**Hand-over note: safari chair**

I have been to see an outfitter who sells to safari lodges, campers and people with verandas. They want a low lounge safari chair with a cloth seat and back and somewhere to rest the arms. It travels as a bundle and is set up where it will be used. They expect to take 3,000 a year.

**What they need**
- One person sets it up in ten minutes and knocks it down again, season after season. Simple hand tools are fine.
- Knocked down, it goes into a carton 700 mm long and 200 x 200 mm across.
- Mass: 5 kg at most.
- Set up, it takes no more than 700 x 700 mm of floor and stands no higher than 820 mm.
- The front edge of the empty seat is 300 to 400 mm off the floor.
- At least 450 mm clear between the arms.
- The back suits both reading upright and lying back, a range of at least 30 degrees. An empty back stays where it was left.
- All four feet stand on grass, gravel or old floorboards.

**Loads**
- A sitter of up to 110 kg: 1,100 N on the seat and 400 N on the back.
- 200 N on either arm, for resting on.

**Surroundings**
Sun, dust, dew and the odd shower. It is dried before it is packed. The customer named no standard.

**Price**
Middle of the market. It should look and feel well made, but it isn't a collector's piece.

**Our means**
We have a furniture factory's usual range: sawing, planing, turning, routing, steam bending, gluing, tube bending, light welding, upholstery, sewing and finishing. Outside suppliers do castings, mouldings, pressings, plating, textiles, foam and standard hardware.

# The design

**What the loads and the carton ask for**

I design for 1,300 N on the seat, 450 N on the back and 250 N on an arm, which leaves a margin over the brief. The carton rules out any large flat frame. A glued side frame would be about 600 x 550 mm and can't enter a 200 mm square. So the chair comes apart into sticks and cloth, none longer than 700 mm.

**Four legs, four rails, no glue**

Two side rails carry the seat and two cross rails set the width. Bolting the eight joints would mean eight fasteners to tighten in ten minutes, and a frame locked square that rocks on gravel. Plain round tenons are quicker, but need clearance: 0.3 mm of play over a 41 mm leg lets its top, 258 mm above the joint, wander about 2 mm.

I choose cones of 6 degrees included angle in matching holes. A cone has no play once it is home, friction holds it, and a mallet tap frees it. A rail can still turn a little in its hole, so the feet can find the ground.

The cross rails are 610 mm long. That gives 507 mm between the legs, 41 mm for each leg and 10.5 mm of tip showing at each end. The 507 mm also lets the back hang between the rear legs with finger room.

**The sitter tightens the width**

The seat is one piece of cotton duck, 420 mm deep, with a sleeve round each side rail. Weight pulls the rails down and inward and presses the legs on to the cross rails, which act as struts.

I estimate a loaded sag of 64 mm, still to be tested. The cloth's slope at the rail is then 2 x 64 / 274 = 0.47, so 650 N down on each rail brings about 1,390 N inward.

The front cross rail is 49 mm below the side rails and more than 50 mm ahead of the cloth. At the rear, a rail below would lie only about 10 mm behind the loaded cloth, so that one goes 43 mm above. The different heights also let the holes cross in each leg with at least 20 mm of wood between them.

**Straps close the length, and make the arms**

The seat gives no pull from front to rear. Wooden arms could tie the leg tops, but two of 20 x 50 x 520 mm add 0.75 kg, when the whole chair may weigh 5 kg, and need joints of their own. Instead, 38 mm webbing runs over the leg tops, and a 16 mm strap with a ladder buckle joins the legs below each side rail. Drawing the lower strap spreads the leg tops and tightens the arm, so one buckle a side does both jobs.

**Sizing the side rail**

An arm loaded with 250 N sinks about 85 mm (an estimate). It then pulls each leg top with 125 x 258 / 85 = 380 N. At the rear the lever down to the side rail is 258 mm, which makes 98 N m. The cone is 24.4 mm across at the leg's face, so it sees 69 MPa if the lower strap takes no share.

With seat and arm fully loaded together, the middle of the rail sees about 133 N m vertically and 106 N m sideways, 170 N m in all. On 28 mm stock that is 79 MPa. Clear beech breaks at 105 to 120 MPa. A 24 mm rail would reach 125 MPa and fail. But the grain's run-out takes about a tenth off the strength and damp takes more, so even 28 mm has too little margin while the arms pull on the legs. Without that pull, whose mean lever is 0.218 m, the vertical share is 133 - 380 x 0.218 = 50 N m. That makes 117 N m in all, or 54 MPa.

**A back that finds its own angle**

A fixed back has one angle, and a ratchet adds parts and a handle. I hang the back on two pivots 20 mm below the rear leg tops. The sitter presses above and below them, and the back turns until the two balance.

Each pivot is an M6 x 65 socket screw of class 8.8, with its head sunk in the leg. A 20 mm wooden spacer keeps cloth and leg apart, and a lock nut sits in the back bar. Half the back load, 225 N, acts 31 mm from the leg: about 325 MPa in the plain shank. Where the thread starts, 17 mm from the bar's middle, it is about 360 MPa on the core. The steel yields at 640 MPa.

The empty back needs about 0.3 kg x 9.81 x 0.039 m = 0.11 N m to hold it. A wave washer under the screw's head gives the friction, and the nut's nylon ring keeps the setting.

**Making 3,000 a year**

- **Legs:** planed beech squares, sawn to length and shaped on a CNC router. Each socket is cut from its wide end. The side socket slopes 3.5 degrees, so it needs an angled fixture, and the legs are handed.
- **Rails:** turned from 28 mm beech dowel, with the same cone at all eight ends. The grain may run out by 1 in 15 at most.
- **Back bars and spacers:** sawn from moulded strip and from dowel, then drilled. The router cuts the nut's nest.
- **Varnish:** 40 µm on cone and socket takes 0.16 mm of diameter, so a joint seats about 1.5 mm shallower. Nothing needs masking.
- **Cloth:** knife-cut duck of 500 g/m², hemmed first and then sewn into sleeves. It bends one way only.
- **Straps:** webbing off the roll, punched, cut, folded and stitched.
- **Bought:** buckles, screws, cup washers, pivot screws, washers and lock nuts, all standard sizes.

**Putting it together**

1. Sew the cloth and the strap ends, drive the hook screws into the rear legs and tap the lock nuts into the back bars.
2. Slide the side rails through the seat. Join each pair of legs with its cross rail, then push both pairs on to the side rails.
3. Screw on the front ends of the arms and hook on the rear ends. Screw on the lower straps, thread the buckles and draw them tight on a flat floor.
4. Slide the bars into the back. Put a wave washer and a plain washer on each pivot screw, push it through its leg and hang a spacer on it, with its tip drawn back. Hold the back between the rear legs and drive the screws until it stays put.
5. Sit in it to bed the cones, and tighten the straps again.

For travel the arms unhook, the buckles open and a 5 mm hex key frees the back. The straps stay on the legs.

**Check against the brief**

- **Set-up in ten minutes:** to be tested. It takes a hex key and a mallet.
- **Season after season:** not shown. Each set-up wears the cones and the nuts' nylon rings, and how many they stand must be found before release.
- **Carton:** met. The longest stick is 610 mm, and the sticks side by side fill about a quarter of the 200 mm square. Two wooden arms of 20 x 50 mm add a twentieth.
- **Mass:** to be weighed with wooden arms. With webbing arms the chair keeps within the specified 4.5 kg: 4,850 cm³ of beech weighs about 3.5 kg, and cloth and fittings about 0.5 kg. Wooden arms must be about 560 mm long to cover both leg tops, and weigh 0.75 x 560 / 520 = 0.81 kg. They bring the sum to 3.5 + 0.5 + 0.81 = 4.81 kg, which leaves only 0.19 kg for their joints, the back's stop and heavier beech.
- **Floor and height:** height met, at 732 mm. The floor is 610 x 599 mm with the back 8.5 degrees from upright, but the depth passes 700 mm when the back leans more than about 40 degrees, and is about 764 mm with the back level. That is a miss: the back needs a stop at 40 degrees, which the model doesn't have yet.
- **Seat front edge:** met, at about 345 mm over the rails and 314 mm in the middle.
- **Between the arms:** met, with 507 mm at the legs. Between the back bars it is 427 mm.
- **Back range:** met. It swings 343 degrees before its top meets the rear cross rail, and a stop at 40 degrees still leaves 40 degrees from upright.
- **Empty back stays put:** to be tested with the friction set.
- **Uneven ground:** to be tested, as hard-driven cones turn less freely and wooden arms can hold the legs stiff.
- **Loads:** not met with webbing arms, which leave the side rail too little margin in bending. By calculation the pivots bear a single push, at 360 of 640 MPa, but not years of them: a rolled M6 thread endures swings of only about 120 MPa. The plain shank must reach well into the bar, or the pivot be much thicker. The legs, the cross rails and the cones' hold against the back's push aren't calculated, nor are seams, hooks and buckles. All that must be done before release, and the whole chair tested.
- **Weather:** to be tested.
- **Price:** not costed.

Weak spots I accept:
- The arms sink a long way and aren't for pushing oneself up. The seat's middle is only 294 mm high when empty, so rising takes effort. Sitters will push on the arms all the same, with up to 1,100 / 2 = 550 N on each, and could break a side rail and fall. That I don't accept: before release the arms must be of wood, rest on the leg tops and tie them together, without reaching inside the legs, where the back needs its finger room. Their joints are still to be worked out, and must let the legs turn a little to find the ground. The model doesn't have the wooden arms yet: it still has the webbing ones.
- Some sitters may feel the front cross rail under their thighs.
- The canvas pulls each lock nut against the beech with about 8 MPa, near the 10 MPa at which it dents. Part of a turn on the screw takes up any bedding.
- The pivot screws, washers and spacers can be lost once the back is off.

design.py (build123d, millimetres) builds the pieces and their assembly, and ends with product, the parts list, where each made piece names the folder of its shop programs. Its other words: bodies: what moves as one, the first standing still; joins: how the copies of a body hold; joints: a tree, each at 0 in the pose drawn; holds_by: the pair that keeps a setting, or hand, or load; stops: copies that meet at the end of a range; cables: drawn only; order: each copy with the way it comes from, and how far; show: about six seconds of the product at work; in_place: wound, tied or threaded where it sits; carries: the load of its use; yearly: how many are made in a year; spec: the ratings, loads, sizes and flows of such a product; aside: pushed off its place meanwhile.

FILE: design.py
"""Knock-down safari chair: four rails wedged in four legs, held there by a canvas seat and webbing straps."""
from collections import namedtuple
from itertools import pairwise
from math import asin, atan2, cos, degrees, dist, radians, sin, tan

from build123d import *


# Rails, of clear stock whose grain runs out by 1 in 15 at most
rail_d = 28
side_length = 580
cross_length = 610
tip_d = 19
tip_proud = 10.5
tip_chamfer = 0.7
cone_angle = 6  # included
cone_grip = 0.05  # a cone that is tapped home is this much larger than its socket

# Legs; heights run along the leg from its foot
leg = 41
leg_ease = 2
leg_lean = 2  # degrees to the rear
top_r = 14
foot = 26
foot_r = 3
taper_high = 130
front_high, rear_high = 515, 545
front_cross_z, rear_cross_z = 288, 330
front_side_z = 337
socket_tilt = 3.5  # the side rail against the square of the leg
pivot_z = 525
recess_d = 15.5
recess_deep = 16

# Back; heights run along the bar from the pivot
back_tilt = 8.5
swing = [-177.9, 164.9]  # either way the top of the back meets the rear cross rail
bar_w, bar_deep, bar_r = 18, 24, 3
bar_top = 208
bar_bottom = -130
back_top, back_high = 198, 330
back_sag, back_sag_r, back_flat, back_seam = 23, 200, 160, 44  # the sag counts from the front of the bars
back_droop = 8  # of the top edge, between the bars
back_tack = 18  # a row of stitches crosses each sleeve, this far below the pivot
patch_long = 50  # webbing that lines each sleeve round the bolt's hole
back_hole = 7

# Seat; lengths run along the side rail from the front leg
seat_start, seat_deep = 75, 420
seat_sag, seat_sag_r, seat_flat, seat_seam = 30, 350, 200, 76

# Cotton duck of 500 g/m2, and webbing off the roll at its finished width; cut edges that aren't hemmed are overcast
canvas_t = 0.7
hem_w, hem_r = 16, 1.4  # hem_r: the outside of the fold
hem_clip, hem_skip = 2, 12  # cloth left unturned beside a curve, and after a hem that has gone round a stick
seam_lap = 15
knee_r = 5
lie = 0.05  # between two layers of cloth
thread_d, stitch_edge, stitch_gauge = 0.6, 3, 4
stitch_inset = 10  # the row that carries the back's pull, from the edge of the flap
arm_w, arm_t = 38, 1.5
arm_sag, arm_sag_r = 5, 3000
front_arm_drop, rear_arm_drop = 28, 66  # from the leg's top to the screws
strap_w, strap_t = 16, 1  # 5/8 inch
front_strap_z, rear_strap_z = 246, 232
strap_tail, strap_loop = 84, 28
fold_r = 1.5  # the tightest turn of a strap, on its middle line
box_long = 22  # the doubled end of the tail

# Two screws with cup washers lie in the fold of each strap's end
cup_d, cup_high, cup_bore = 11, 3, 4
screw_d, screw_long, screw_head = 3.5, 25, 7
screw_hole, screw_pitch = 4, 18
pilot_d, pilot_deep = 2.5, 23
arm_tuck = 14
strap_tuck, strap_tuck_x, strap_pitch = 29, 3, 16  # x: from the leg's middle toward the buckle

# An arm's rear end is doubled, and its two buttonholes hook on pan heads, which just pinch it
hook_head, hook_head_high = 6.6, 2.9
buttonhole, buttonhole_below = 6, 12  # between the centres of its ends; the doubled strap under the screws
arm_lap = 45  # above the screws

# Buckle: a pressed ladder buckle for 5/8 inch webbing
buckle_x, buckle_z = 8, 226
buckle_t, buckle_high, buckle_play, buckle_tab, buckle_end = 1.5, 5, 1, 7, 2.5
buckle_bar, buckle_pitch, buckle_mouth = 2.5, 7, 7  # mouth: from the middle to each rolled lip
buckle_rise = 3.3  # the bars stand off the lips, so that the loaded run bends 50 degrees over its tail and pinches it

# Pivot: bolt, wave washer, washer, leg, wooden spacer, sleeve, bar, and a lock nut sunk in the bar
# The bolt is drawn up until the back stays where it is put, and the nut's nylon ring keeps it there
bolt_d, bolt_long, bolt_head_d, bolt_head_high, bolt_key = 6, 65, 10, 6, 5  # ISO 4762
bolt_back = 20  # drawn back so far, it lets the back out
bolt_hole = 6.5
washer_bore, washer_d, washer_t = 6.4, 12, 1.6  # ISO 7089
wave_t, wave_gap = 0.5, 0.7  # DIN 137, as wide as the washer
spacer_d, spacer_long = 15, 20  # it leaves room for a finger between leg and back
nut_flats, nut_high, nut_hex_high, nut_ring_d = 10, 7, 5.2, 8  # ISO 7040
nest_deep, nest_grip, nest_relief = 10, 0.25, 3  # the nut is tapped into a six-sided nest with relieved corners

# Worked out
cone_slope = tan(radians(cone_angle / 2))
cone_long = (rail_d - tip_d) / 2 / cone_slope
tip_reach = leg / 2 + tip_proud
side_span = side_length - 2 * tip_reach
half_width = cross_length / 2 - tip_reach
leg_gap = side_span * cos(radians(socket_tilt))
rear_rise = leg_gap * tan(radians(leg_lean))
rear_side_z = front_side_z - side_span * sin(radians(socket_tilt)) - rear_rise
foot_rise = foot / 2 * tan(radians(leg_lean))
inner_y = half_width - leg / 2
layer = canvas_t + lie
hem_rise = 2 * hem_r - canvas_t
nest_r = (nut_flats - nest_grip) / 2 / cos(radians(30))
relief_r = nest_r + nest_grip - nest_relief / 2
recess_y = inner_y + leg - recess_deep
bar_y = inner_y - spacer_long - layer - strap_t - bar_w / 2
front = Pos(-leg_gap / cos(radians(leg_lean)) / 2, 0, 0) * Rot(0, leg_lean, 0)
rear = front * Pos(leg_gap, 0, rear_rise)
front_anchor = (front * Pos(0, 0, front_strap_z)).position
rear_anchor = (rear * Pos(0, 0, rear_strap_z)).position
buckle_at = Vector(buckle_x, 0, buckle_z)
strap_turn = (cup_high + strap_t) / 2
lip_y = 1.5 * strap_t + cup_high - strap_t - lie - fold_r  # from the leg's inner face to the buckle's lips


# ---- Wood

def socket_r(s):
    """Radius of a rail's socket, s from the leg's middle toward its wide end."""
    return (tip_d - cone_grip) / 2 + (tip_reach + s) * cone_slope


def leg_outline(high, foot_ends):
    """Straight above, with a curved taper to the foot, whose two corners lie at foot_ends."""
    corners = (-foot / 2, foot_ends[0]), (foot / 2, foot_ends[1])
    with BuildSketch() as outline:
        with BuildLine():
            Polyline((-leg / 2, taper_high), (-leg / 2, high), (leg / 2, high), (leg / 2, taper_high))
            for way, corner in zip((-1, 1), corners):
                TangentArc((way * leg / 2, taper_high), corner, tangent=(0, -1))
            Line(*corners)
        make_face()
    return outline.sketch


def leg_side(high):
    """From the side: the top is rounded for the arm, and the foot is cut to stand flat."""
    with BuildSketch() as outline:
        add(leg_outline(high, (-foot_rise, foot_rise)))
        fillet(outline.vertices().sort_by(Axis.Y)[-2:], top_r)
        fillet(outline.vertices().sort_by(Axis.Y)[:2], foot_r)
    return outline.sketch


def leg_front(high):
    return leg_outline(high + leg, (-foot_rise, -foot_rise))


def fall(start, end):
    return degrees(atan2(start.Z - end.Z, end.X - start.X))


# facing: the way along x to the other leg of the same side; strap_fall: the strap against the square of the leg
Leg = namedtuple("Leg", "high side_z cross_z strap_z strap_fall arm_drop facing")
front_leg = Leg(front_high, front_side_z, front_cross_z, front_strap_z, fall(front_anchor, buckle_at) - leg_lean, front_arm_drop, 1)
rear_leg = Leg(rear_high, rear_side_z, rear_cross_z, rear_strap_z, fall(rear_anchor, buckle_at) - leg_lean, rear_arm_drop, -1)


def pilots(kind, inward):
    """The mouths of a leg's screw holes: two for the lower strap, two for the arm."""
    strap = Pos(0, inward * leg / 2, kind.strap_z) * Rot(0, kind.strap_fall, 0) * Rot(-inward * 90, 0, 0) * Pos(strap_tuck_x, 0)
    arm = Plane((-kind.facing * leg / 2, 0, kind.high - kind.arm_drop), (0, 1, 0), (-kind.facing, 0, 0)).location
    return [place * Pos(way * pitch / 2, 0) for place, pitch in ((strap, strap_pitch), (arm, screw_pitch)) for way in (-1, 1)]


def make_leg(kind, inward):
    """inward: the way along y to the chair's middle, where the cross rail's socket is wide."""
    side_axis = Pos(0, 0, kind.side_z) * Rot(0, socket_tilt + kind.facing * 90, 0)
    cross_axis = Pos(0, 0, kind.cross_z) * Rot(-inward * 90, 0, 0)
    with BuildPart() as post:
        with BuildSketch(Plane.XZ):
            add(leg_side(kind.high))
        extrude(amount=leg, both=True)
        with BuildSketch(Plane.YZ):
            add(leg_front(kind.high))
        extrude(amount=leg, both=True, mode=Mode.INTERSECT)
        cheeks = [face for face in post.faces() if abs(face.normal_at().Y) > 0.9]
        rims = [edge for face in cheeks for edge in face.edges()]
        fillet([edge for edge in rims if rims.count(edge) == 1], leg_ease)
        with Locations(side_axis, cross_axis):
            Cone(socket_r(-tip_reach), socket_r(tip_reach), 2 * tip_reach, mode=Mode.SUBTRACT)
        with Locations(*pilots(kind, inward)):
            Hole(pilot_d / 2, pilot_deep)
        if kind is rear_leg:
            with Locations(Plane((0, -inward * leg / 2, pivot_z), z_dir=(0, -inward, 0))):
                CounterBoreHole(bolt_hole / 2, recess_d / 2, recess_deep)
    return post.part


def make_front_leg_left():
    return make_leg(front_leg, 1)


def make_front_leg_right():
    return make_leg(front_leg, -1)


def make_rear_leg_left():
    return make_leg(rear_leg, 1)


def make_rear_leg_right():
    return make_leg(rear_leg, -1)


def make_rail(length):
    end = length / 2
    with BuildPart() as rail:
        with BuildSketch():
            Polygon((-end, 0), (end, 0), (end, tip_d / 2), (end - cone_long, rail_d / 2),
                    (cone_long - end, rail_d / 2), (-end, tip_d / 2), align=None)
        revolve(axis=Axis.X)
        chamfer([face.edge() for face in rail.faces().filter_by(Axis.X)], tip_chamfer)
    return rail.part


def make_side_rail():
    return make_rail(side_length)


def make_cross_rail():
    return make_rail(cross_length)


def make_back_bar():
    with BuildPart() as bar:
        with BuildSketch(Plane.XY.offset(bar_bottom)):
            RectangleRounded(bar_deep, bar_w, bar_r)
        extrude(amount=bar_top - bar_bottom)
        with Locations(Plane.XZ):
            Hole(bolt_hole / 2)
        with BuildSketch(Plane.XZ.offset(bar_w / 2)):
            RegularPolygon(nest_r, 6, rotation=90)
            with PolarLocations(relief_r, 6, start_angle=90):
                Circle(nest_relief / 2)
        extrude(amount=-nest_deep, mode=Mode.SUBTRACT)
    return bar.part


def make_ring(bore, d, high):
    with BuildPart() as ring:
        with BuildSketch():
            Circle(d / 2)
            Circle(bore / 2, mode=Mode.SUBTRACT)
        extrude(amount=high)
    return ring.part


def make_spacer():
    return make_ring(bolt_hole, spacer_d, spacer_long)


# ---- Cloth
# A cloth's middle line is led round pegs (x, y, r): left about r > 0, right about r < 0; r = 0 is an end.
# Its width lies along z. Stitches show on its left (1) or right (-1) face: rows (face, z, first run, last run) go along it,
# seams (face, run, s) across it. holes: (run, s, z, d, slot). lap: it is sewn back on to itself.
# dip: (outer, inner, deep), its upper edge falls between these two distances from the middle.
Cloth = namedtuple("Cloth", "pegs t width rows seams holes lap hems dip", defaults=((), (), (), False, (), (1, 0, 0)))
# A hem is turned to one face along one run, and reaches from start on its first run to end on its last; both edges and both halves have it.
# A fold can't be folded again, so its crease is slit where it follows a curve
Hem = namedtuple("Hem", "face run first start last end")
Run = namedtuple("Run", "start end way")


def runs(pegs):
    """The straights from peg to peg."""
    found = []
    for (x0, y0, r0), (x1, y1, r1) in pairwise(pegs):
        angle = atan2(y1 - y0, x1 - x0) - asin((r1 - r0) / dist((x0, y0), (x1, y1)))
        right = Vector(sin(angle), -cos(angle))
        found.append(Run(Vector(x0, y0) + right * r0, Vector(x1, y1) + right * r1, Vector(cos(angle), sin(angle))))
    return found


def beside(pegs, left):
    return [(x, y, r - left) for x, y, r in pegs]


def mirrored(pegs):
    return [(-x, y, r) for x, y, r in reversed(pegs)]


def spot(run, s):
    """The place s along a run (from its end if negative), with x along it and y to its left."""
    return Plane((run.start if s >= 0 else run.end) + run.way * s, run.way, (0, 0, 1)).location


def peg_under(run, s, depth, r=0):
    """A peg whose centre lies depth to the right of a run."""
    x, y, _ = (spot(run, s) * Pos(0, -depth)).position
    return x, y, r


def section(pegs, t):
    sides = runs(beside(pegs, t / 2)), runs(beside(pegs, -t / 2))
    with BuildSketch() as sketch:
        with BuildLine():
            for side in sides:
                for run in side:
                    Line(run.start, run.end)
                for before, after in pairwise(side):
                    TangentArc(before.end, after.start, tangent=before.way)
            Line(sides[0][0].start, sides[1][0].start)
            Line(sides[0][-1].end, sides[1][-1].end)
        make_face()
    return sketch.sketch


def make_cloth(cloth):
    straights = runs(cloth.pegs)
    with BuildPart() as piece:
        with BuildSketch():
            add(section(cloth.pegs, cloth.t))
        extrude(amount=cloth.width / 2, both=True)
        for run, s, z, d, slot in cloth.holes:
            with BuildSketch(spot(straights[run], s) * Pos(0, 0, z) * Rot(90, 0, 0)):
                if slot:
                    SlotCenterToCenter(slot, d)
                else:
                    Circle(d / 2)
            extrude(amount=(cloth.t + lie) / 2, both=True, mode=Mode.SUBTRACT)
    return piece.part


def droop(cloth, point):
    """A point near the upper edge, lowered with that edge."""
    outer, inner, deep = cloth.dip
    return point - Vector(0, 0, deep * min(max((outer - abs(point.X)) / (outer - inner), 0), 1) * (point.Z > 0))


def hem_pegs(cloth, hem):
    straights, rise = runs(cloth.pegs), hem.face * hem_rise
    return [peg_under(straights[hem.first], hem.start, -rise), *beside(cloth.pegs, rise)[hem.first + 1:hem.last + 1],
            peg_under(straights[hem.last], hem.end, -rise)]


def crease(hem):
    """Where a hem's fold begins and ends on its run."""
    return hem.start if hem.first == hem.run else hem_clip, hem.end if hem.last == hem.run else -hem_clip


def make_panel(cloth):
    outer, inner, deep = cloth.dip
    with BuildPart() as panel:
        add(make_cloth(cloth))
        if deep:
            with BuildSketch(Plane.XZ), Locations((0, cloth.width / 2)):
                Polygon((-outer, 0), (-inner, -deep), (inner, -deep), (outer, 0), align=None)
            extrude(amount=outer, both=True, mode=Mode.SUBTRACT)
        for hem in cloth.hems:
            run = runs(cloth.pegs)[hem.run]
            side = Vector(0, 0, hem.face).cross(run.way)
            for way in (-1, 1):
                start, end = (droop(cloth, (spot(run, s) * Pos(0, 0, way * (cloth.width / 2 - hem_r))).position) for s in crease(hem))
                out = (end - start).normalized().cross(side) * hem.face * way
                edge = Plane(start + side * hem_rise / 2, side, side.cross(out))  # y points out of the cloth
                with BuildPart(mode=Mode.PRIVATE) as ply:
                    with BuildSketch():
                        add(section(hem_pegs(cloth, hem), cloth.t))
                    extrude(amount=cloth.width, both=True)
                    for inset, keep in ((0, Keep.BOTTOM), (hem_r - hem_w, Keep.TOP)):
                        split(bisect_by=Plane(start, z_dir=out).offset(inset), keep=keep)
                with BuildSketch(edge):
                    Rectangle(2 * hem_r + lie, 2 * hem_r, align=(Align.CENTER, Align.MIN))
                extrude(amount=(end - start).length, dir=end - start, mode=Mode.SUBTRACT)
                with BuildSketch(edge):
                    Circle(hem_r)
                    Circle(hem_r - cloth.t, mode=Mode.SUBTRACT)
                    split(bisect_by=Plane.XZ, keep=Keep.BOTTOM)
                extrude(amount=(end - start).length, dir=end - start)
                add(ply.part)
        split(bisect_by=Plane.YZ, keep=Keep.BOTTOM)
        mirror(about=Plane.YZ)
    return panel.part


def threads(cloth):
    """Each row of stitches, as points with their directions."""
    up = Vector(0, 0, 1)
    rows = [(cloth.pegs[first:last + 2], face, z) for face, z, first, last in cloth.rows]
    for hem in cloth.hems:
        ply = hem_pegs(cloth, hem)
        rows += [(pegs, hem.face, way * (cloth.width / 2 - hem_w + stitch_edge))
                 for pegs in [ply] + [mirrored(ply)] * (ply[-1][0] < 0) for way in (-1, 1)]
    for line, face, z in rows:
        pegs = beside(line, face * cloth.t / 2)
        straights = runs(pegs)
        points = [(straights[0].start, straights[0].way)]
        for (before, after), (x, y, r) in zip(pairwise(straights), pegs[1:]):
            way = (after.start - before.end).normalized()
            points += [(before.end, before.way), (Vector(x, y) + way.cross(up) * r, way), (after.start, after.way)]
        yield [(droop(cloth, point + up * z), way) for point, way in [*points, (straights[-1].end, straights[-1].way)]]
    for face, run, s in cloth.seams:
        ends = [spot(runs(cloth.pegs)[run], s) * Pos(0, face * cloth.t / 2, way * cloth.width / 2) for way in (-1, 1)]
        yield [(droop(cloth, end.position), up) for end in ends]


def twin_rows(face, apart, first, last):
    return [(face, way * apart / 2, first, last) for way in (-1, 1)]


def box_ends(face):
    """The seams across a cloth's last run."""
    return [(face, -1, way * stitch_edge) for way in (-1, 1)]


# Seat: over the top of each rail, round it, and sewn underneath with two rows.
# Its edges are turned under; round a rail, which leaves no room inside, they are turned outward
sleeve_r = (rail_d + canvas_t - lie) / 2  # the cloth lies tight on the rail
seat_dip = (-seat_flat / 2, sleeve_r - seat_sag + seat_sag_r, seat_sag_r)
seat_rail = (-half_width, 0, -sleeve_r)
seat_slope, = runs([seat_rail, seat_dip])
seat_half = [peg_under(seat_slope, seat_seam + seam_lap, layer), peg_under(seat_slope, seat_seam, layer + knee_r, knee_r), seat_rail, seat_dip]
seat = Cloth([*seat_half, *mirrored(seat_half)], canvas_t, seat_deep, twin_rows(1, seat_deep - 2 * (hem_w - stitch_edge), 2, 4),
             seams=[(1, run, way * (seat_seam + n * stitch_gauge)) for run, way in ((2, 1), (-3, -1)) for n in (1, 2)], lap=True,
             hems=[Hem(1, 1, 1, hem_clip, 2, hem_clip), Hem(-1, 2, 2, hem_skip, 2, seat_seam - hem_skip),
                   Hem(-1, 3, 2, seat_seam + seam_lap + hem_clip, 4, -seat_seam - seam_lap - hem_clip)])

# Back: behind each bar, round it, and sewn flat on the front, so that sleeves and panel make one shallow curve.
# Its edges are turned to the rear and topstitched, before the sleeves are closed. The bolt passes through the sleeve and its patch
back_middle = back_top - back_high / 2
corner_x, corner_y, corner_r = bar_w / 2 - bar_r, bar_deep / 2 - bar_r, bar_r + canvas_t / 2 + lie
bar_pegs = [(x - bar_y, y, -corner_r) for x, y in ((corner_x, -corner_y), (-corner_x - strap_t, -corner_y), (-corner_x - strap_t, corner_y), (corner_x, corner_y))]
back_dip = (-back_flat / 2, back_sag - corner_y - corner_r - back_sag_r, -back_sag_r)
back_slope, = runs([(corner_x - bar_y, -corner_y, corner_r - layer), back_dip])
back_half = [peg_under(back_slope, back_seam, layer), *bar_pegs, peg_under(back_slope, back_seam - seam_lap, -knee_r, knee_r), back_dip]
back = Cloth([*back_half, *mirrored(back_half)], canvas_t, back_high,
             [(1, -back_tack - back_middle, run, run + 1) for run in (0, 11)] + twin_rows(-1, back_high - 2 * (hem_w - stitch_edge), 5, 7),
             seams=[(1, run, way * s) for run, way in ((0, 1), (-1, -1)) for s in (stitch_edge, stitch_inset)],
             holes=[(run, corner_y, -back_middle, back_hole, 0) for run in (2, -3)], lap=True,
             hems=[Hem(1, 0, 0, 0, 4, hem_clip), Hem(1, 4, 4, hem_skip, 4, -hem_clip),
                   Hem(1, 5, 5, hem_clip, 6, hem_clip), Hem(1, 6, 6, 3 * hem_clip, 6, -3 * hem_clip)],
             dip=(-back_slope.start.X, back_flat / 2, back_droop))
back_patch = Cloth([(0, 0, 0), (patch_long, 0, 0)], strap_t, strap_w, holes=[(0, patch_long / 2, 0, back_hole, 0)])

# Arm, about a leg's top. In front it runs from under its washers, round them and up over the screws.
# At the rear it runs down the leg, and is turned up and sewn to itself.
arm_x, arm_turn = -leg / 2 - arm_t / 2, (cup_high + arm_t) / 2
arm_corner, arm_fold = (top_r - leg / 2, -top_r, -top_r - arm_t / 2), 1.5 * arm_t
lap_x, arm_end = arm_x - arm_t - lie, -rear_arm_drop - buttonhole_below
arm_front = [(arm_x, arm_tuck / 2 - front_arm_drop, 0),
             *[(arm_x - arm_turn, y - front_arm_drop, -arm_turn) for y in (-arm_tuck / 2, cup_d / 2)], arm_corner]
arm_hook = [(lap_x, arm_lap - rear_arm_drop, 0), (lap_x - arm_fold, arm_end + 3 * arm_fold, -arm_fold), (arm_x - arm_fold, arm_end, arm_fold), arm_corner]
arm_rise = rear_rise + rear_high - front_high
arm_rear = [(x + leg_gap, y + arm_rise, r) for x, y, r in [arm_corner, *mirrored(arm_hook)]]
arm_chord, = runs([arm_front[-1], arm_rear[0]])
arm_dip = peg_under(arm_chord, leg_gap / 2, arm_sag - arm_sag_r, arm_sag_r)
arm_strap = Cloth([*arm_front, arm_dip, *arm_rear], arm_t, arm_w, lap=True, seams=box_ends(-1),
                  rows=twin_rows(1, arm_w - 2 * stitch_edge, 1, 5) + twin_rows(-1, arm_w - 2 * stitch_edge, 8, 8),
                  holes=[(run, s, way * screw_pitch / 2, screw_hole, slot) for way in (-1, 1) for run, s, slot in
                         ((0, arm_tuck / 2, 0), (-3, -buttonhole_below - buttonhole / 2, buttonhole), (-1, buttonhole / 2 - arm_lap, buttonhole))])


def strap_pegs(anchor, tail):
    """From under the washers on the leg's inner face, over its own tail, round a bar of the buckle, and back over the lip."""
    middle = (buckle_at - anchor).length
    bar_at, lip_at = (middle - buckle_pitch / 2, lip_y - buckle_rise), (middle - buckle_mouth, lip_y)
    return [(strap_tuck_x + strap_tuck / 2, strap_t / 2, 0), (strap_tuck_x - strap_tuck / 2, strap_t / 2 + strap_turn, -strap_turn),
            (*lip_at, -fold_r - strap_t - lie), (*bar_at, -(buckle_bar + strap_t) / 2 - lie), (*lip_at, fold_r), (bar_at[0] - tail, lip_y + fold_r, 0)]


# The straps are canvas, folded to the middle and sewn with two rows by the roll; drawn as one ply
# The long strap's tail is doubled and box stitched; the short one is sewn into a loop
*long_pegs, (tail_x, tail_y, _) = strap_pegs(front_anchor, strap_tail)
long_pegs += [(tail_x, tail_y - fold_r, fold_r), (tail_x + box_long, tail_y - strap_t - 2 * lie, 0)]
strap_rows = [row for face, run in ((-1, 1), (1, 1), (1, 4)) for row in twin_rows(face, stitch_gauge, run, run)]
strap_holes = [(0, (strap_tuck + way * strap_pitch) / 2, 0, screw_hole, 0) for way in (-1, 1)]
long_strap = Cloth(long_pegs, strap_t, strap_w, strap_rows + twin_rows(-1, strap_w - 2 * stitch_edge, 5, 5), box_ends(-1), strap_holes)
short_strap = Cloth(strap_pegs(rear_anchor, strap_loop), strap_t, strap_w, strap_rows, box_ends(1), strap_holes, lap=True)


def make_seat():
    return make_panel(seat)


def make_back():
    return make_panel(back)


def make_back_patch():
    return make_cloth(back_patch)


def make_arm_strap():
    return make_cloth(arm_strap)


def make_long_strap():
    return make_cloth(long_strap)


def make_short_strap():
    return make_cloth(short_strap)

# ---- Bought

def make_buckle():
    """The webbing runs on two round bars, and on the rolled lips of the thumb tab and the end bar."""
    lip_r, inside = fold_r - strap_t / 2, strap_w + buckle_play
    half, foot_x, crest_x = inside / 2 + buckle_t, buckle_mouth + lip_r, buckle_mouth - lip_r
    with BuildPart() as buckle:
        with BuildSketch(Plane.XY.offset(-lip_r)):
            with BuildLine():
                Polyline((-foot_x, half), (buckle_mouth + buckle_end, half), (buckle_mouth + buckle_end, -half), (-foot_x, -half))
                ThreePointArc((-foot_x, half), (-buckle_mouth - buckle_tab, 0), (-foot_x, -half))
            make_face()
            Rectangle(2 * buckle_mouth, inside, mode=Mode.SUBTRACT)
        extrude(amount=buckle_t)
        with BuildSketch(Plane.XZ.offset(-half), Plane.XZ.offset(half - buckle_t)) as cheek:
            Polygon((-foot_x, 0), (-crest_x, -buckle_high), (crest_x, -buckle_high), (foot_x, 0), align=None)
            fillet(cheek.vertices().group_by(Axis.Y)[0], buckle_bar)
        extrude(amount=buckle_t)
        with BuildSketch(Plane.XZ):
            with GridLocations(2 * buckle_mouth, 0, 2, 1):
                Circle(lip_r - lie)
            with Locations((0, -buckle_rise)), GridLocations(buckle_pitch, 0, 2, 1):
                Circle(buckle_bar / 2)
        extrude(amount=inside / 2, both=True)
    return buckle.part


def make_wood_screw():
    r = screw_d / 2
    with BuildPart() as screw:
        with BuildSketch(Plane.XZ):
            Polygon((0, 0), (0, -screw_long), (0.15, -screw_long), (r, 1.2 * screw_d - screw_long), (r, -r), (screw_head / 2, 0), align=None)
        revolve(axis=Axis.Z)
    return screw.part


def make_cup_washer():
    with BuildPart() as cup:
        Cone(cup_d / 2, (cup_d + screw_head) / 4, cup_high, align=(Align.CENTER, Align.CENTER, Align.MIN))
        with Locations((0, 0, cup_high)):
            CounterSinkHole(cup_bore / 2, screw_head / 2, counter_sink_angle=90)
    return cup.part


def make_hook_screw():
    r = screw_d / 2
    with BuildPart() as screw:
        with BuildSketch(Plane.XZ) as outline:
            Polygon((0, hook_head_high), (0, -screw_long), (0.35, -screw_long), (r, 0.8 * screw_d - screw_long), (r, 0),
                    (hook_head / 2, 0), (hook_head / 2, hook_head_high), align=None)
            fillet(outline.vertices().group_by(Axis.X)[-1].sort_by(Axis.Y)[-1], hook_head_high / 2)
        revolve(axis=Axis.Z)
    return screw.part


def make_pivot_bolt():
    with BuildPart() as bolt:
        for d, high in ((bolt_d, -bolt_long), (bolt_head_d, bolt_head_high)):
            with BuildSketch():
                Circle(d / 2)
            extrude(amount=high)
        chamfer([bolt.edges().sort_by(Axis.Z)[end] for end in (0, -1)], 0.5)
        with BuildSketch(Plane.XY.offset(bolt_head_high)):
            RegularPolygon(bolt_key / 2, 6, major_radius=False)
        extrude(amount=-bolt_head_high * 0.55, mode=Mode.SUBTRACT)
    return bolt.part


def make_washer():
    return make_ring(washer_bore, washer_d, washer_t)


def make_spring_washer():
    return make_ring(washer_bore, washer_d, wave_t)


def make_lock_nut():
    with BuildPart() as nut:
        with BuildSketch():
            RegularPolygon(nut_flats / 2, 6, major_radius=False)
        extrude(amount=nut_hex_high)
        Cylinder(nut_ring_d / 2, nut_high, align=(Align.CENTER, Align.CENTER, Align.MIN))
        Hole(bolt_d / 2)
    return nut.part


# ---- Places; the sitter faces -x, with the left side at -y

def inboard(side, y):
    """On the left (-1) or right (1) side, y from the middle, with z toward the middle."""
    return Pos(0, side * y, 0) * Rot(side * 90, 0, 0)


sides = (-1, 1)
rail_line = front * Pos(0, 0, front_side_z) * Rot(0, socket_tilt, 0)
seat_place = rail_line * Pos(seat_start + seat_deep / 2, 0, 0) * Plane.YZ.location
pivot = Pos((rear * Pos(0, 0, pivot_z)).position) * Rot(0, back_tilt, 0)
back_place = pivot * Pos(0, 0, back_middle) * Rot(0, 0, -90)
arms = [front * Pos(0, side * half_width, front_high) * Plane.XZ.location for side in sides]
strap_lines = [Pos(anchor) * Rot(0, fall(anchor, buckle_at), 0) for anchor in (front_anchor, rear_anchor)]
long_straps, short_straps = ([line * inboard(side, inner_y) * Rot(90, 0, 0) for side in sides] for line in strap_lines)
buckle_line = Pos(buckle_at) * Rot(0, (fall(front_anchor, buckle_at) + fall(buckle_at, rear_anchor)) / 2, 0)
arm_tucks, arm_hooks = ([post * Pos(0, side * half_width, kind.high - kind.arm_drop) * Rot(0, 0, -kind.facing * 90) * Rot(90, 0, 0)
                         * Pos(0, 0, leg / 2 + arm_t) for side in sides] for post, kind in ((front, front_leg), (rear, rear_leg)))
strap_tucks = [line * inboard(side, inner_y - strap_t) * Pos(strap_tuck_x, 0, 0) for line in strap_lines for side in sides]
recesses = [pivot * inboard(side, recess_y) * Rot(180, 0, 0) for side in sides]


def pairs(places, pitch):
    return [place * Pos(way * pitch / 2, 0, 0) for place in places for way in (-1, 1)]


cups = pairs(arm_tucks, screw_pitch) + pairs(strap_tucks, strap_pitch)

if __name__ == "__main__":
    assembly = Compound(children=[
        front * Pos(0, -half_width, 0) * make_front_leg_left(),  # Front leg left-1
        front * Pos(0, half_width, 0) * make_front_leg_right(),  # Front leg right-1
        rear * Pos(0, -half_width, 0) * make_rear_leg_left(),  # Rear leg left-1
        rear * Pos(0, half_width, 0) * make_rear_leg_right(),  # Rear leg right-1
        front * Pos(0, 0, front_cross_z) * Rot(0, 0, 90) * make_cross_rail(),  # Cross rail-1
        rear * Pos(0, 0, rear_cross_z) * Rot(0, 0, 90) * make_cross_rail(),  # Cross rail-2
        *[rail_line * Pos(side_span / 2, side * half_width, 0) * make_side_rail() for side in sides],  # Side rail
        seat_place * make_seat(),  # Seat-1
        *[place * make_arm_strap() for place in arms],  # Arm strap
        *[place * make_long_strap() for place in long_straps],  # Long strap
        *[place * make_short_strap() for place in short_straps],  # Short strap
        *[buckle_line * inboard(side, inner_y - lip_y) * make_buckle() for side in sides],  # Buckle
        *[place * make_cup_washer() for place in cups],  # Cup washer
        *[place * Pos(0, 0, cup_high) * make_wood_screw() for place in cups],  # Wood screw
        *[place * Pos(0, 0, arm_t + lie) * make_hook_screw() for place in pairs(arm_hooks, screw_pitch)],  # Hook screw
        back_place * make_back(),  # Back-1
        *[pivot * Pos(0, side * (bar_y + (bar_w + strap_t) / 2), patch_long / 2) * Rot(0, 90, 0) * make_back_patch() for side in sides],  # Back patch
        *[pivot * Pos(0, side * bar_y, 0) * Rot(0, 0, 90 - side * 90) * make_back_bar() for side in sides],  # Back bar
        *[pivot * inboard(side, bar_y - bar_w / 2 + nest_deep) * Rot(0, 0, 90) * make_lock_nut() for side in sides],  # Lock nut
        *[pivot * inboard(side, inner_y) * make_spacer() for side in sides],  # Spacer
        *[place * make_washer() for place in recesses],  # Washer
        *[place * Pos(0, 0, washer_t) * make_spring_washer() for place in recesses],  # Spring washer
        *[place * Pos(0, 0, washer_t + wave_gap) * make_pivot_bolt() for place in recesses],  # Pivot bolt
    ])


def copies(name, *numbers):
    return [f"{name}-{n}" for n in numbers or (1, 2)]


def stitching(body, cloth, places):
    return [{"d": thread_d, "finish": "#9a8a62 fabric",
             "through": [[body, (place * Pos(point)).position, (Rot(place.orientation) * Pos(way)).position] for point, way in row]}
            for place in places for row in threads(cloth)]


honey, khaki, cream = "#c4801c varnish", "#c2b089 fabric", "#ddd3ae fabric"
legs = ["Front leg left", "Front leg right", "Rear leg left", "Rear leg right"]
down_rail = (rail_line * Pos(1, 0, 0)).position - rail_line.position
up_bar = (pivot * Pos(0, 0, 1)).position - pivot.position
rearward = (front * Pos(1, 0, 0)).position - front.position
left, right = [0, -1, 0], [0, 1, 0]
hands = (1, right, left), (2, left, right)  # copy, inward, outward

product = {
    "name": "knock-down safari chair",
    "yearly": 3000,
    "pieces": {
        **{name: {"folder": name.lower().replace(" ", "_"), "material": material, "finish": finish} for names, material, finish in (
            ([*legs, "Side rail", "Cross rail", "Back bar", "Spacer"], "beech", honey),
            (["Seat", "Back", "Back patch", "Long strap", "Short strap"], "fabric", khaki),
            (["Arm strap"], "fabric", cream)) for name in names},
        "Buckle": {"bought": "pressed steel ladder buckle for 16 mm webbing", "material": "mild steel", "finish": "blackened steel", "grams": 4},
        "Wood screw": {"bought": "WOOD 3.5x25"},
        "Hook screw": {"bought": "TAPPING 3.5x25"},
        "Cup washer": {"bought": "countersunk cup washer for 3.5 screws, 11 x 3, nickel-plated brass", "material": "brass", "finish": "nickel", "grams": 0.4},
        "Pivot bolt": {"bought": "ISO4762 M6x65", "finish": "zinc steel"},
        "Washer": {"bought": "ISO7089 M6"},
        "Spring washer": {"bought": "DIN137 M6"},
        "Lock nut": {"bought": "ISO7040 M6"},
    },
    # The frame counts as rigid, though the rails can twist in their sockets and each buckle can be set along its strap
    "bodies": {"frame": ["Front leg left-1"],
               "back": ["Back-1", *[copy for name in ("Back patch", "Back bar", "Lock nut", "Spacer", "Spring washer", "Pivot bolt") for copy in copies(name)]]},
    "joins": [
        # Self-holding cones, tapped home dry and freed with a mallet; a cone that is off size seats deeper or shallower
        *[[f"Cross rail-{1 + n // 2}", f"{name}-1", "press"] for n, name in enumerate(legs)],
        *[[f"Side rail-{1 + n % 2}", f"{name}-1", "press"] for n, name in enumerate(legs)],
        *[[nut, bar, "press"] for nut, bar in zip(copies("Lock nut"), copies("Back bar"))],
        *[[patch, "Back-1", "sew"] for patch in copies("Back patch")],
        *[["Seat-1", rail, "rests"] for rail in copies("Side rail")],  # a sewn sleeve goes round each rail; only friction keeps it from sliding along
    ],
    "joints": [{"name": "recline", "type": "hinge", "on": "frame", "moves": "back", "at": pivot.position, "axis": [0, 1, 0],
                "range": swing, "holds_by": ["Spring washer-1", "Washer-1"]}],
    "stops": [{"joint": "recline", "at": end, "between": ["Back-1", "Cross rail-2"]} for end in swing],
    # Sewing thread; the cloth under it is neither cut nor scored
    "cables": [row for body, cloth, places in (
        ("frame", seat, [seat_place]), ("frame", arm_strap, arms), ("frame", long_strap, long_straps),
        ("frame", short_strap, short_straps), ("back", back, [back_place])) for row in stitching(body, cloth, places)],
    "order": [
        *[{"group": name, "steps": [
            {"put": [f"{name}-1"]},
            {"put": copies("Hook screw", 2 * n - 1, 2 * n), "from": rearward, "travel": 30}]} for n, name in enumerate(legs[2:], 1)],
        {"put": ["Front leg left-1"]},
        {"put": ["Cross rail-1"], "from": right, "travel": 60},
        {"put": ["Front leg right-1"], "from": right, "travel": 60},
        {"group": "seat", "steps": [
            {"put": ["Seat-1"]},
            {"put": copies("Side rail"), "from": down_rail, "travel": side_length}]},
        {"put": ["@seat"], "from": down_rail, "travel": 60},
        {"group": "rear", "steps": [
            {"put": ["@Rear leg left"]},
            {"put": ["Cross rail-2"], "from": right, "travel": 60},
            {"put": ["@Rear leg right"], "from": right, "travel": 60}]},
        {"put": ["@rear"], "from": down_rail, "travel": 60},
        {"put": copies("Arm strap"), "in_place": "wound"},
        {"put": copies("Cup washer", 1, 2, 3, 4), "from": left, "travel": arm_w},
        {"put": copies("Wood screw", 1, 2, 3, 4), "from": -rearward, "travel": 30},
        {"put": copies("Buckle"), "from": [0, 0, -1], "travel": 30},  # each comes sewn into the loop of its short strap
        {"put": copies("Short strap"), "in_place": "threaded"},
        {"put": copies("Long strap"), "in_place": "threaded"},
        {"put": copies("Cup washer", *range(5, 13)), "from": [0, 0, -1], "travel": 30},
        {"put": copies("Wood screw", 5, 6, 9, 10), "from": right, "travel": 30},
        {"put": copies("Wood screw", 7, 8, 11, 12), "from": left, "travel": 30},
        *[{"group": f"bar {n}", "steps": [
            {"put": [f"Back bar-{n}"]},
            {"put": [f"Lock nut-{n}"], "from": inward, "travel": 20}]} for n, inward, outward in hands],
        {"group": "back", "steps": [  # the patches are sewn on the flat cloth, before the sleeves are closed
            {"put": ["Back-1"]},
            {"put": copies("Back patch"), "from": up_bar, "travel": back_high},
            *[{"put": [f"@bar {n}"], "from": up_bar, "travel": bar_top - bar_bottom} for n in (1, 2)]]},
        # A spacer hangs on each bolt, which is drawn back until the nut is in line with it
        *[{"put": [f"{name}-{n}"], "from": way, "travel": 80} for n, inward, outward in hands
          for name, way in (("Washer", outward), ("Spring washer", outward), ("Pivot bolt", outward), ("Spacer", inward))],
        {"put": ["@back"], "from": up_bar, "travel": 200,
         "aside": {f"Pivot bolt-{n}": Vector(outward) * bolt_back for n, inward, outward in hands}},
    ],
    "show": [{"move": {"recline": angle}, "seconds": seconds} for angle, seconds in ((25, 1), (-15, 1), (70, 1.2), (-100, 1.8), (0, 1.2))],
    "carries": [{"on": ["Seat-1"], "newtons": 1300}],
    "spec": {"size": [610, 610, 730], "grams": 4500,
             "loads": [{"on": "Back-1", "newtons": 450, "way": [1, 0, 0]}, {"on": "Arm strap-1", "newtons": 250, "way": [0, 0, -1]}]},
}
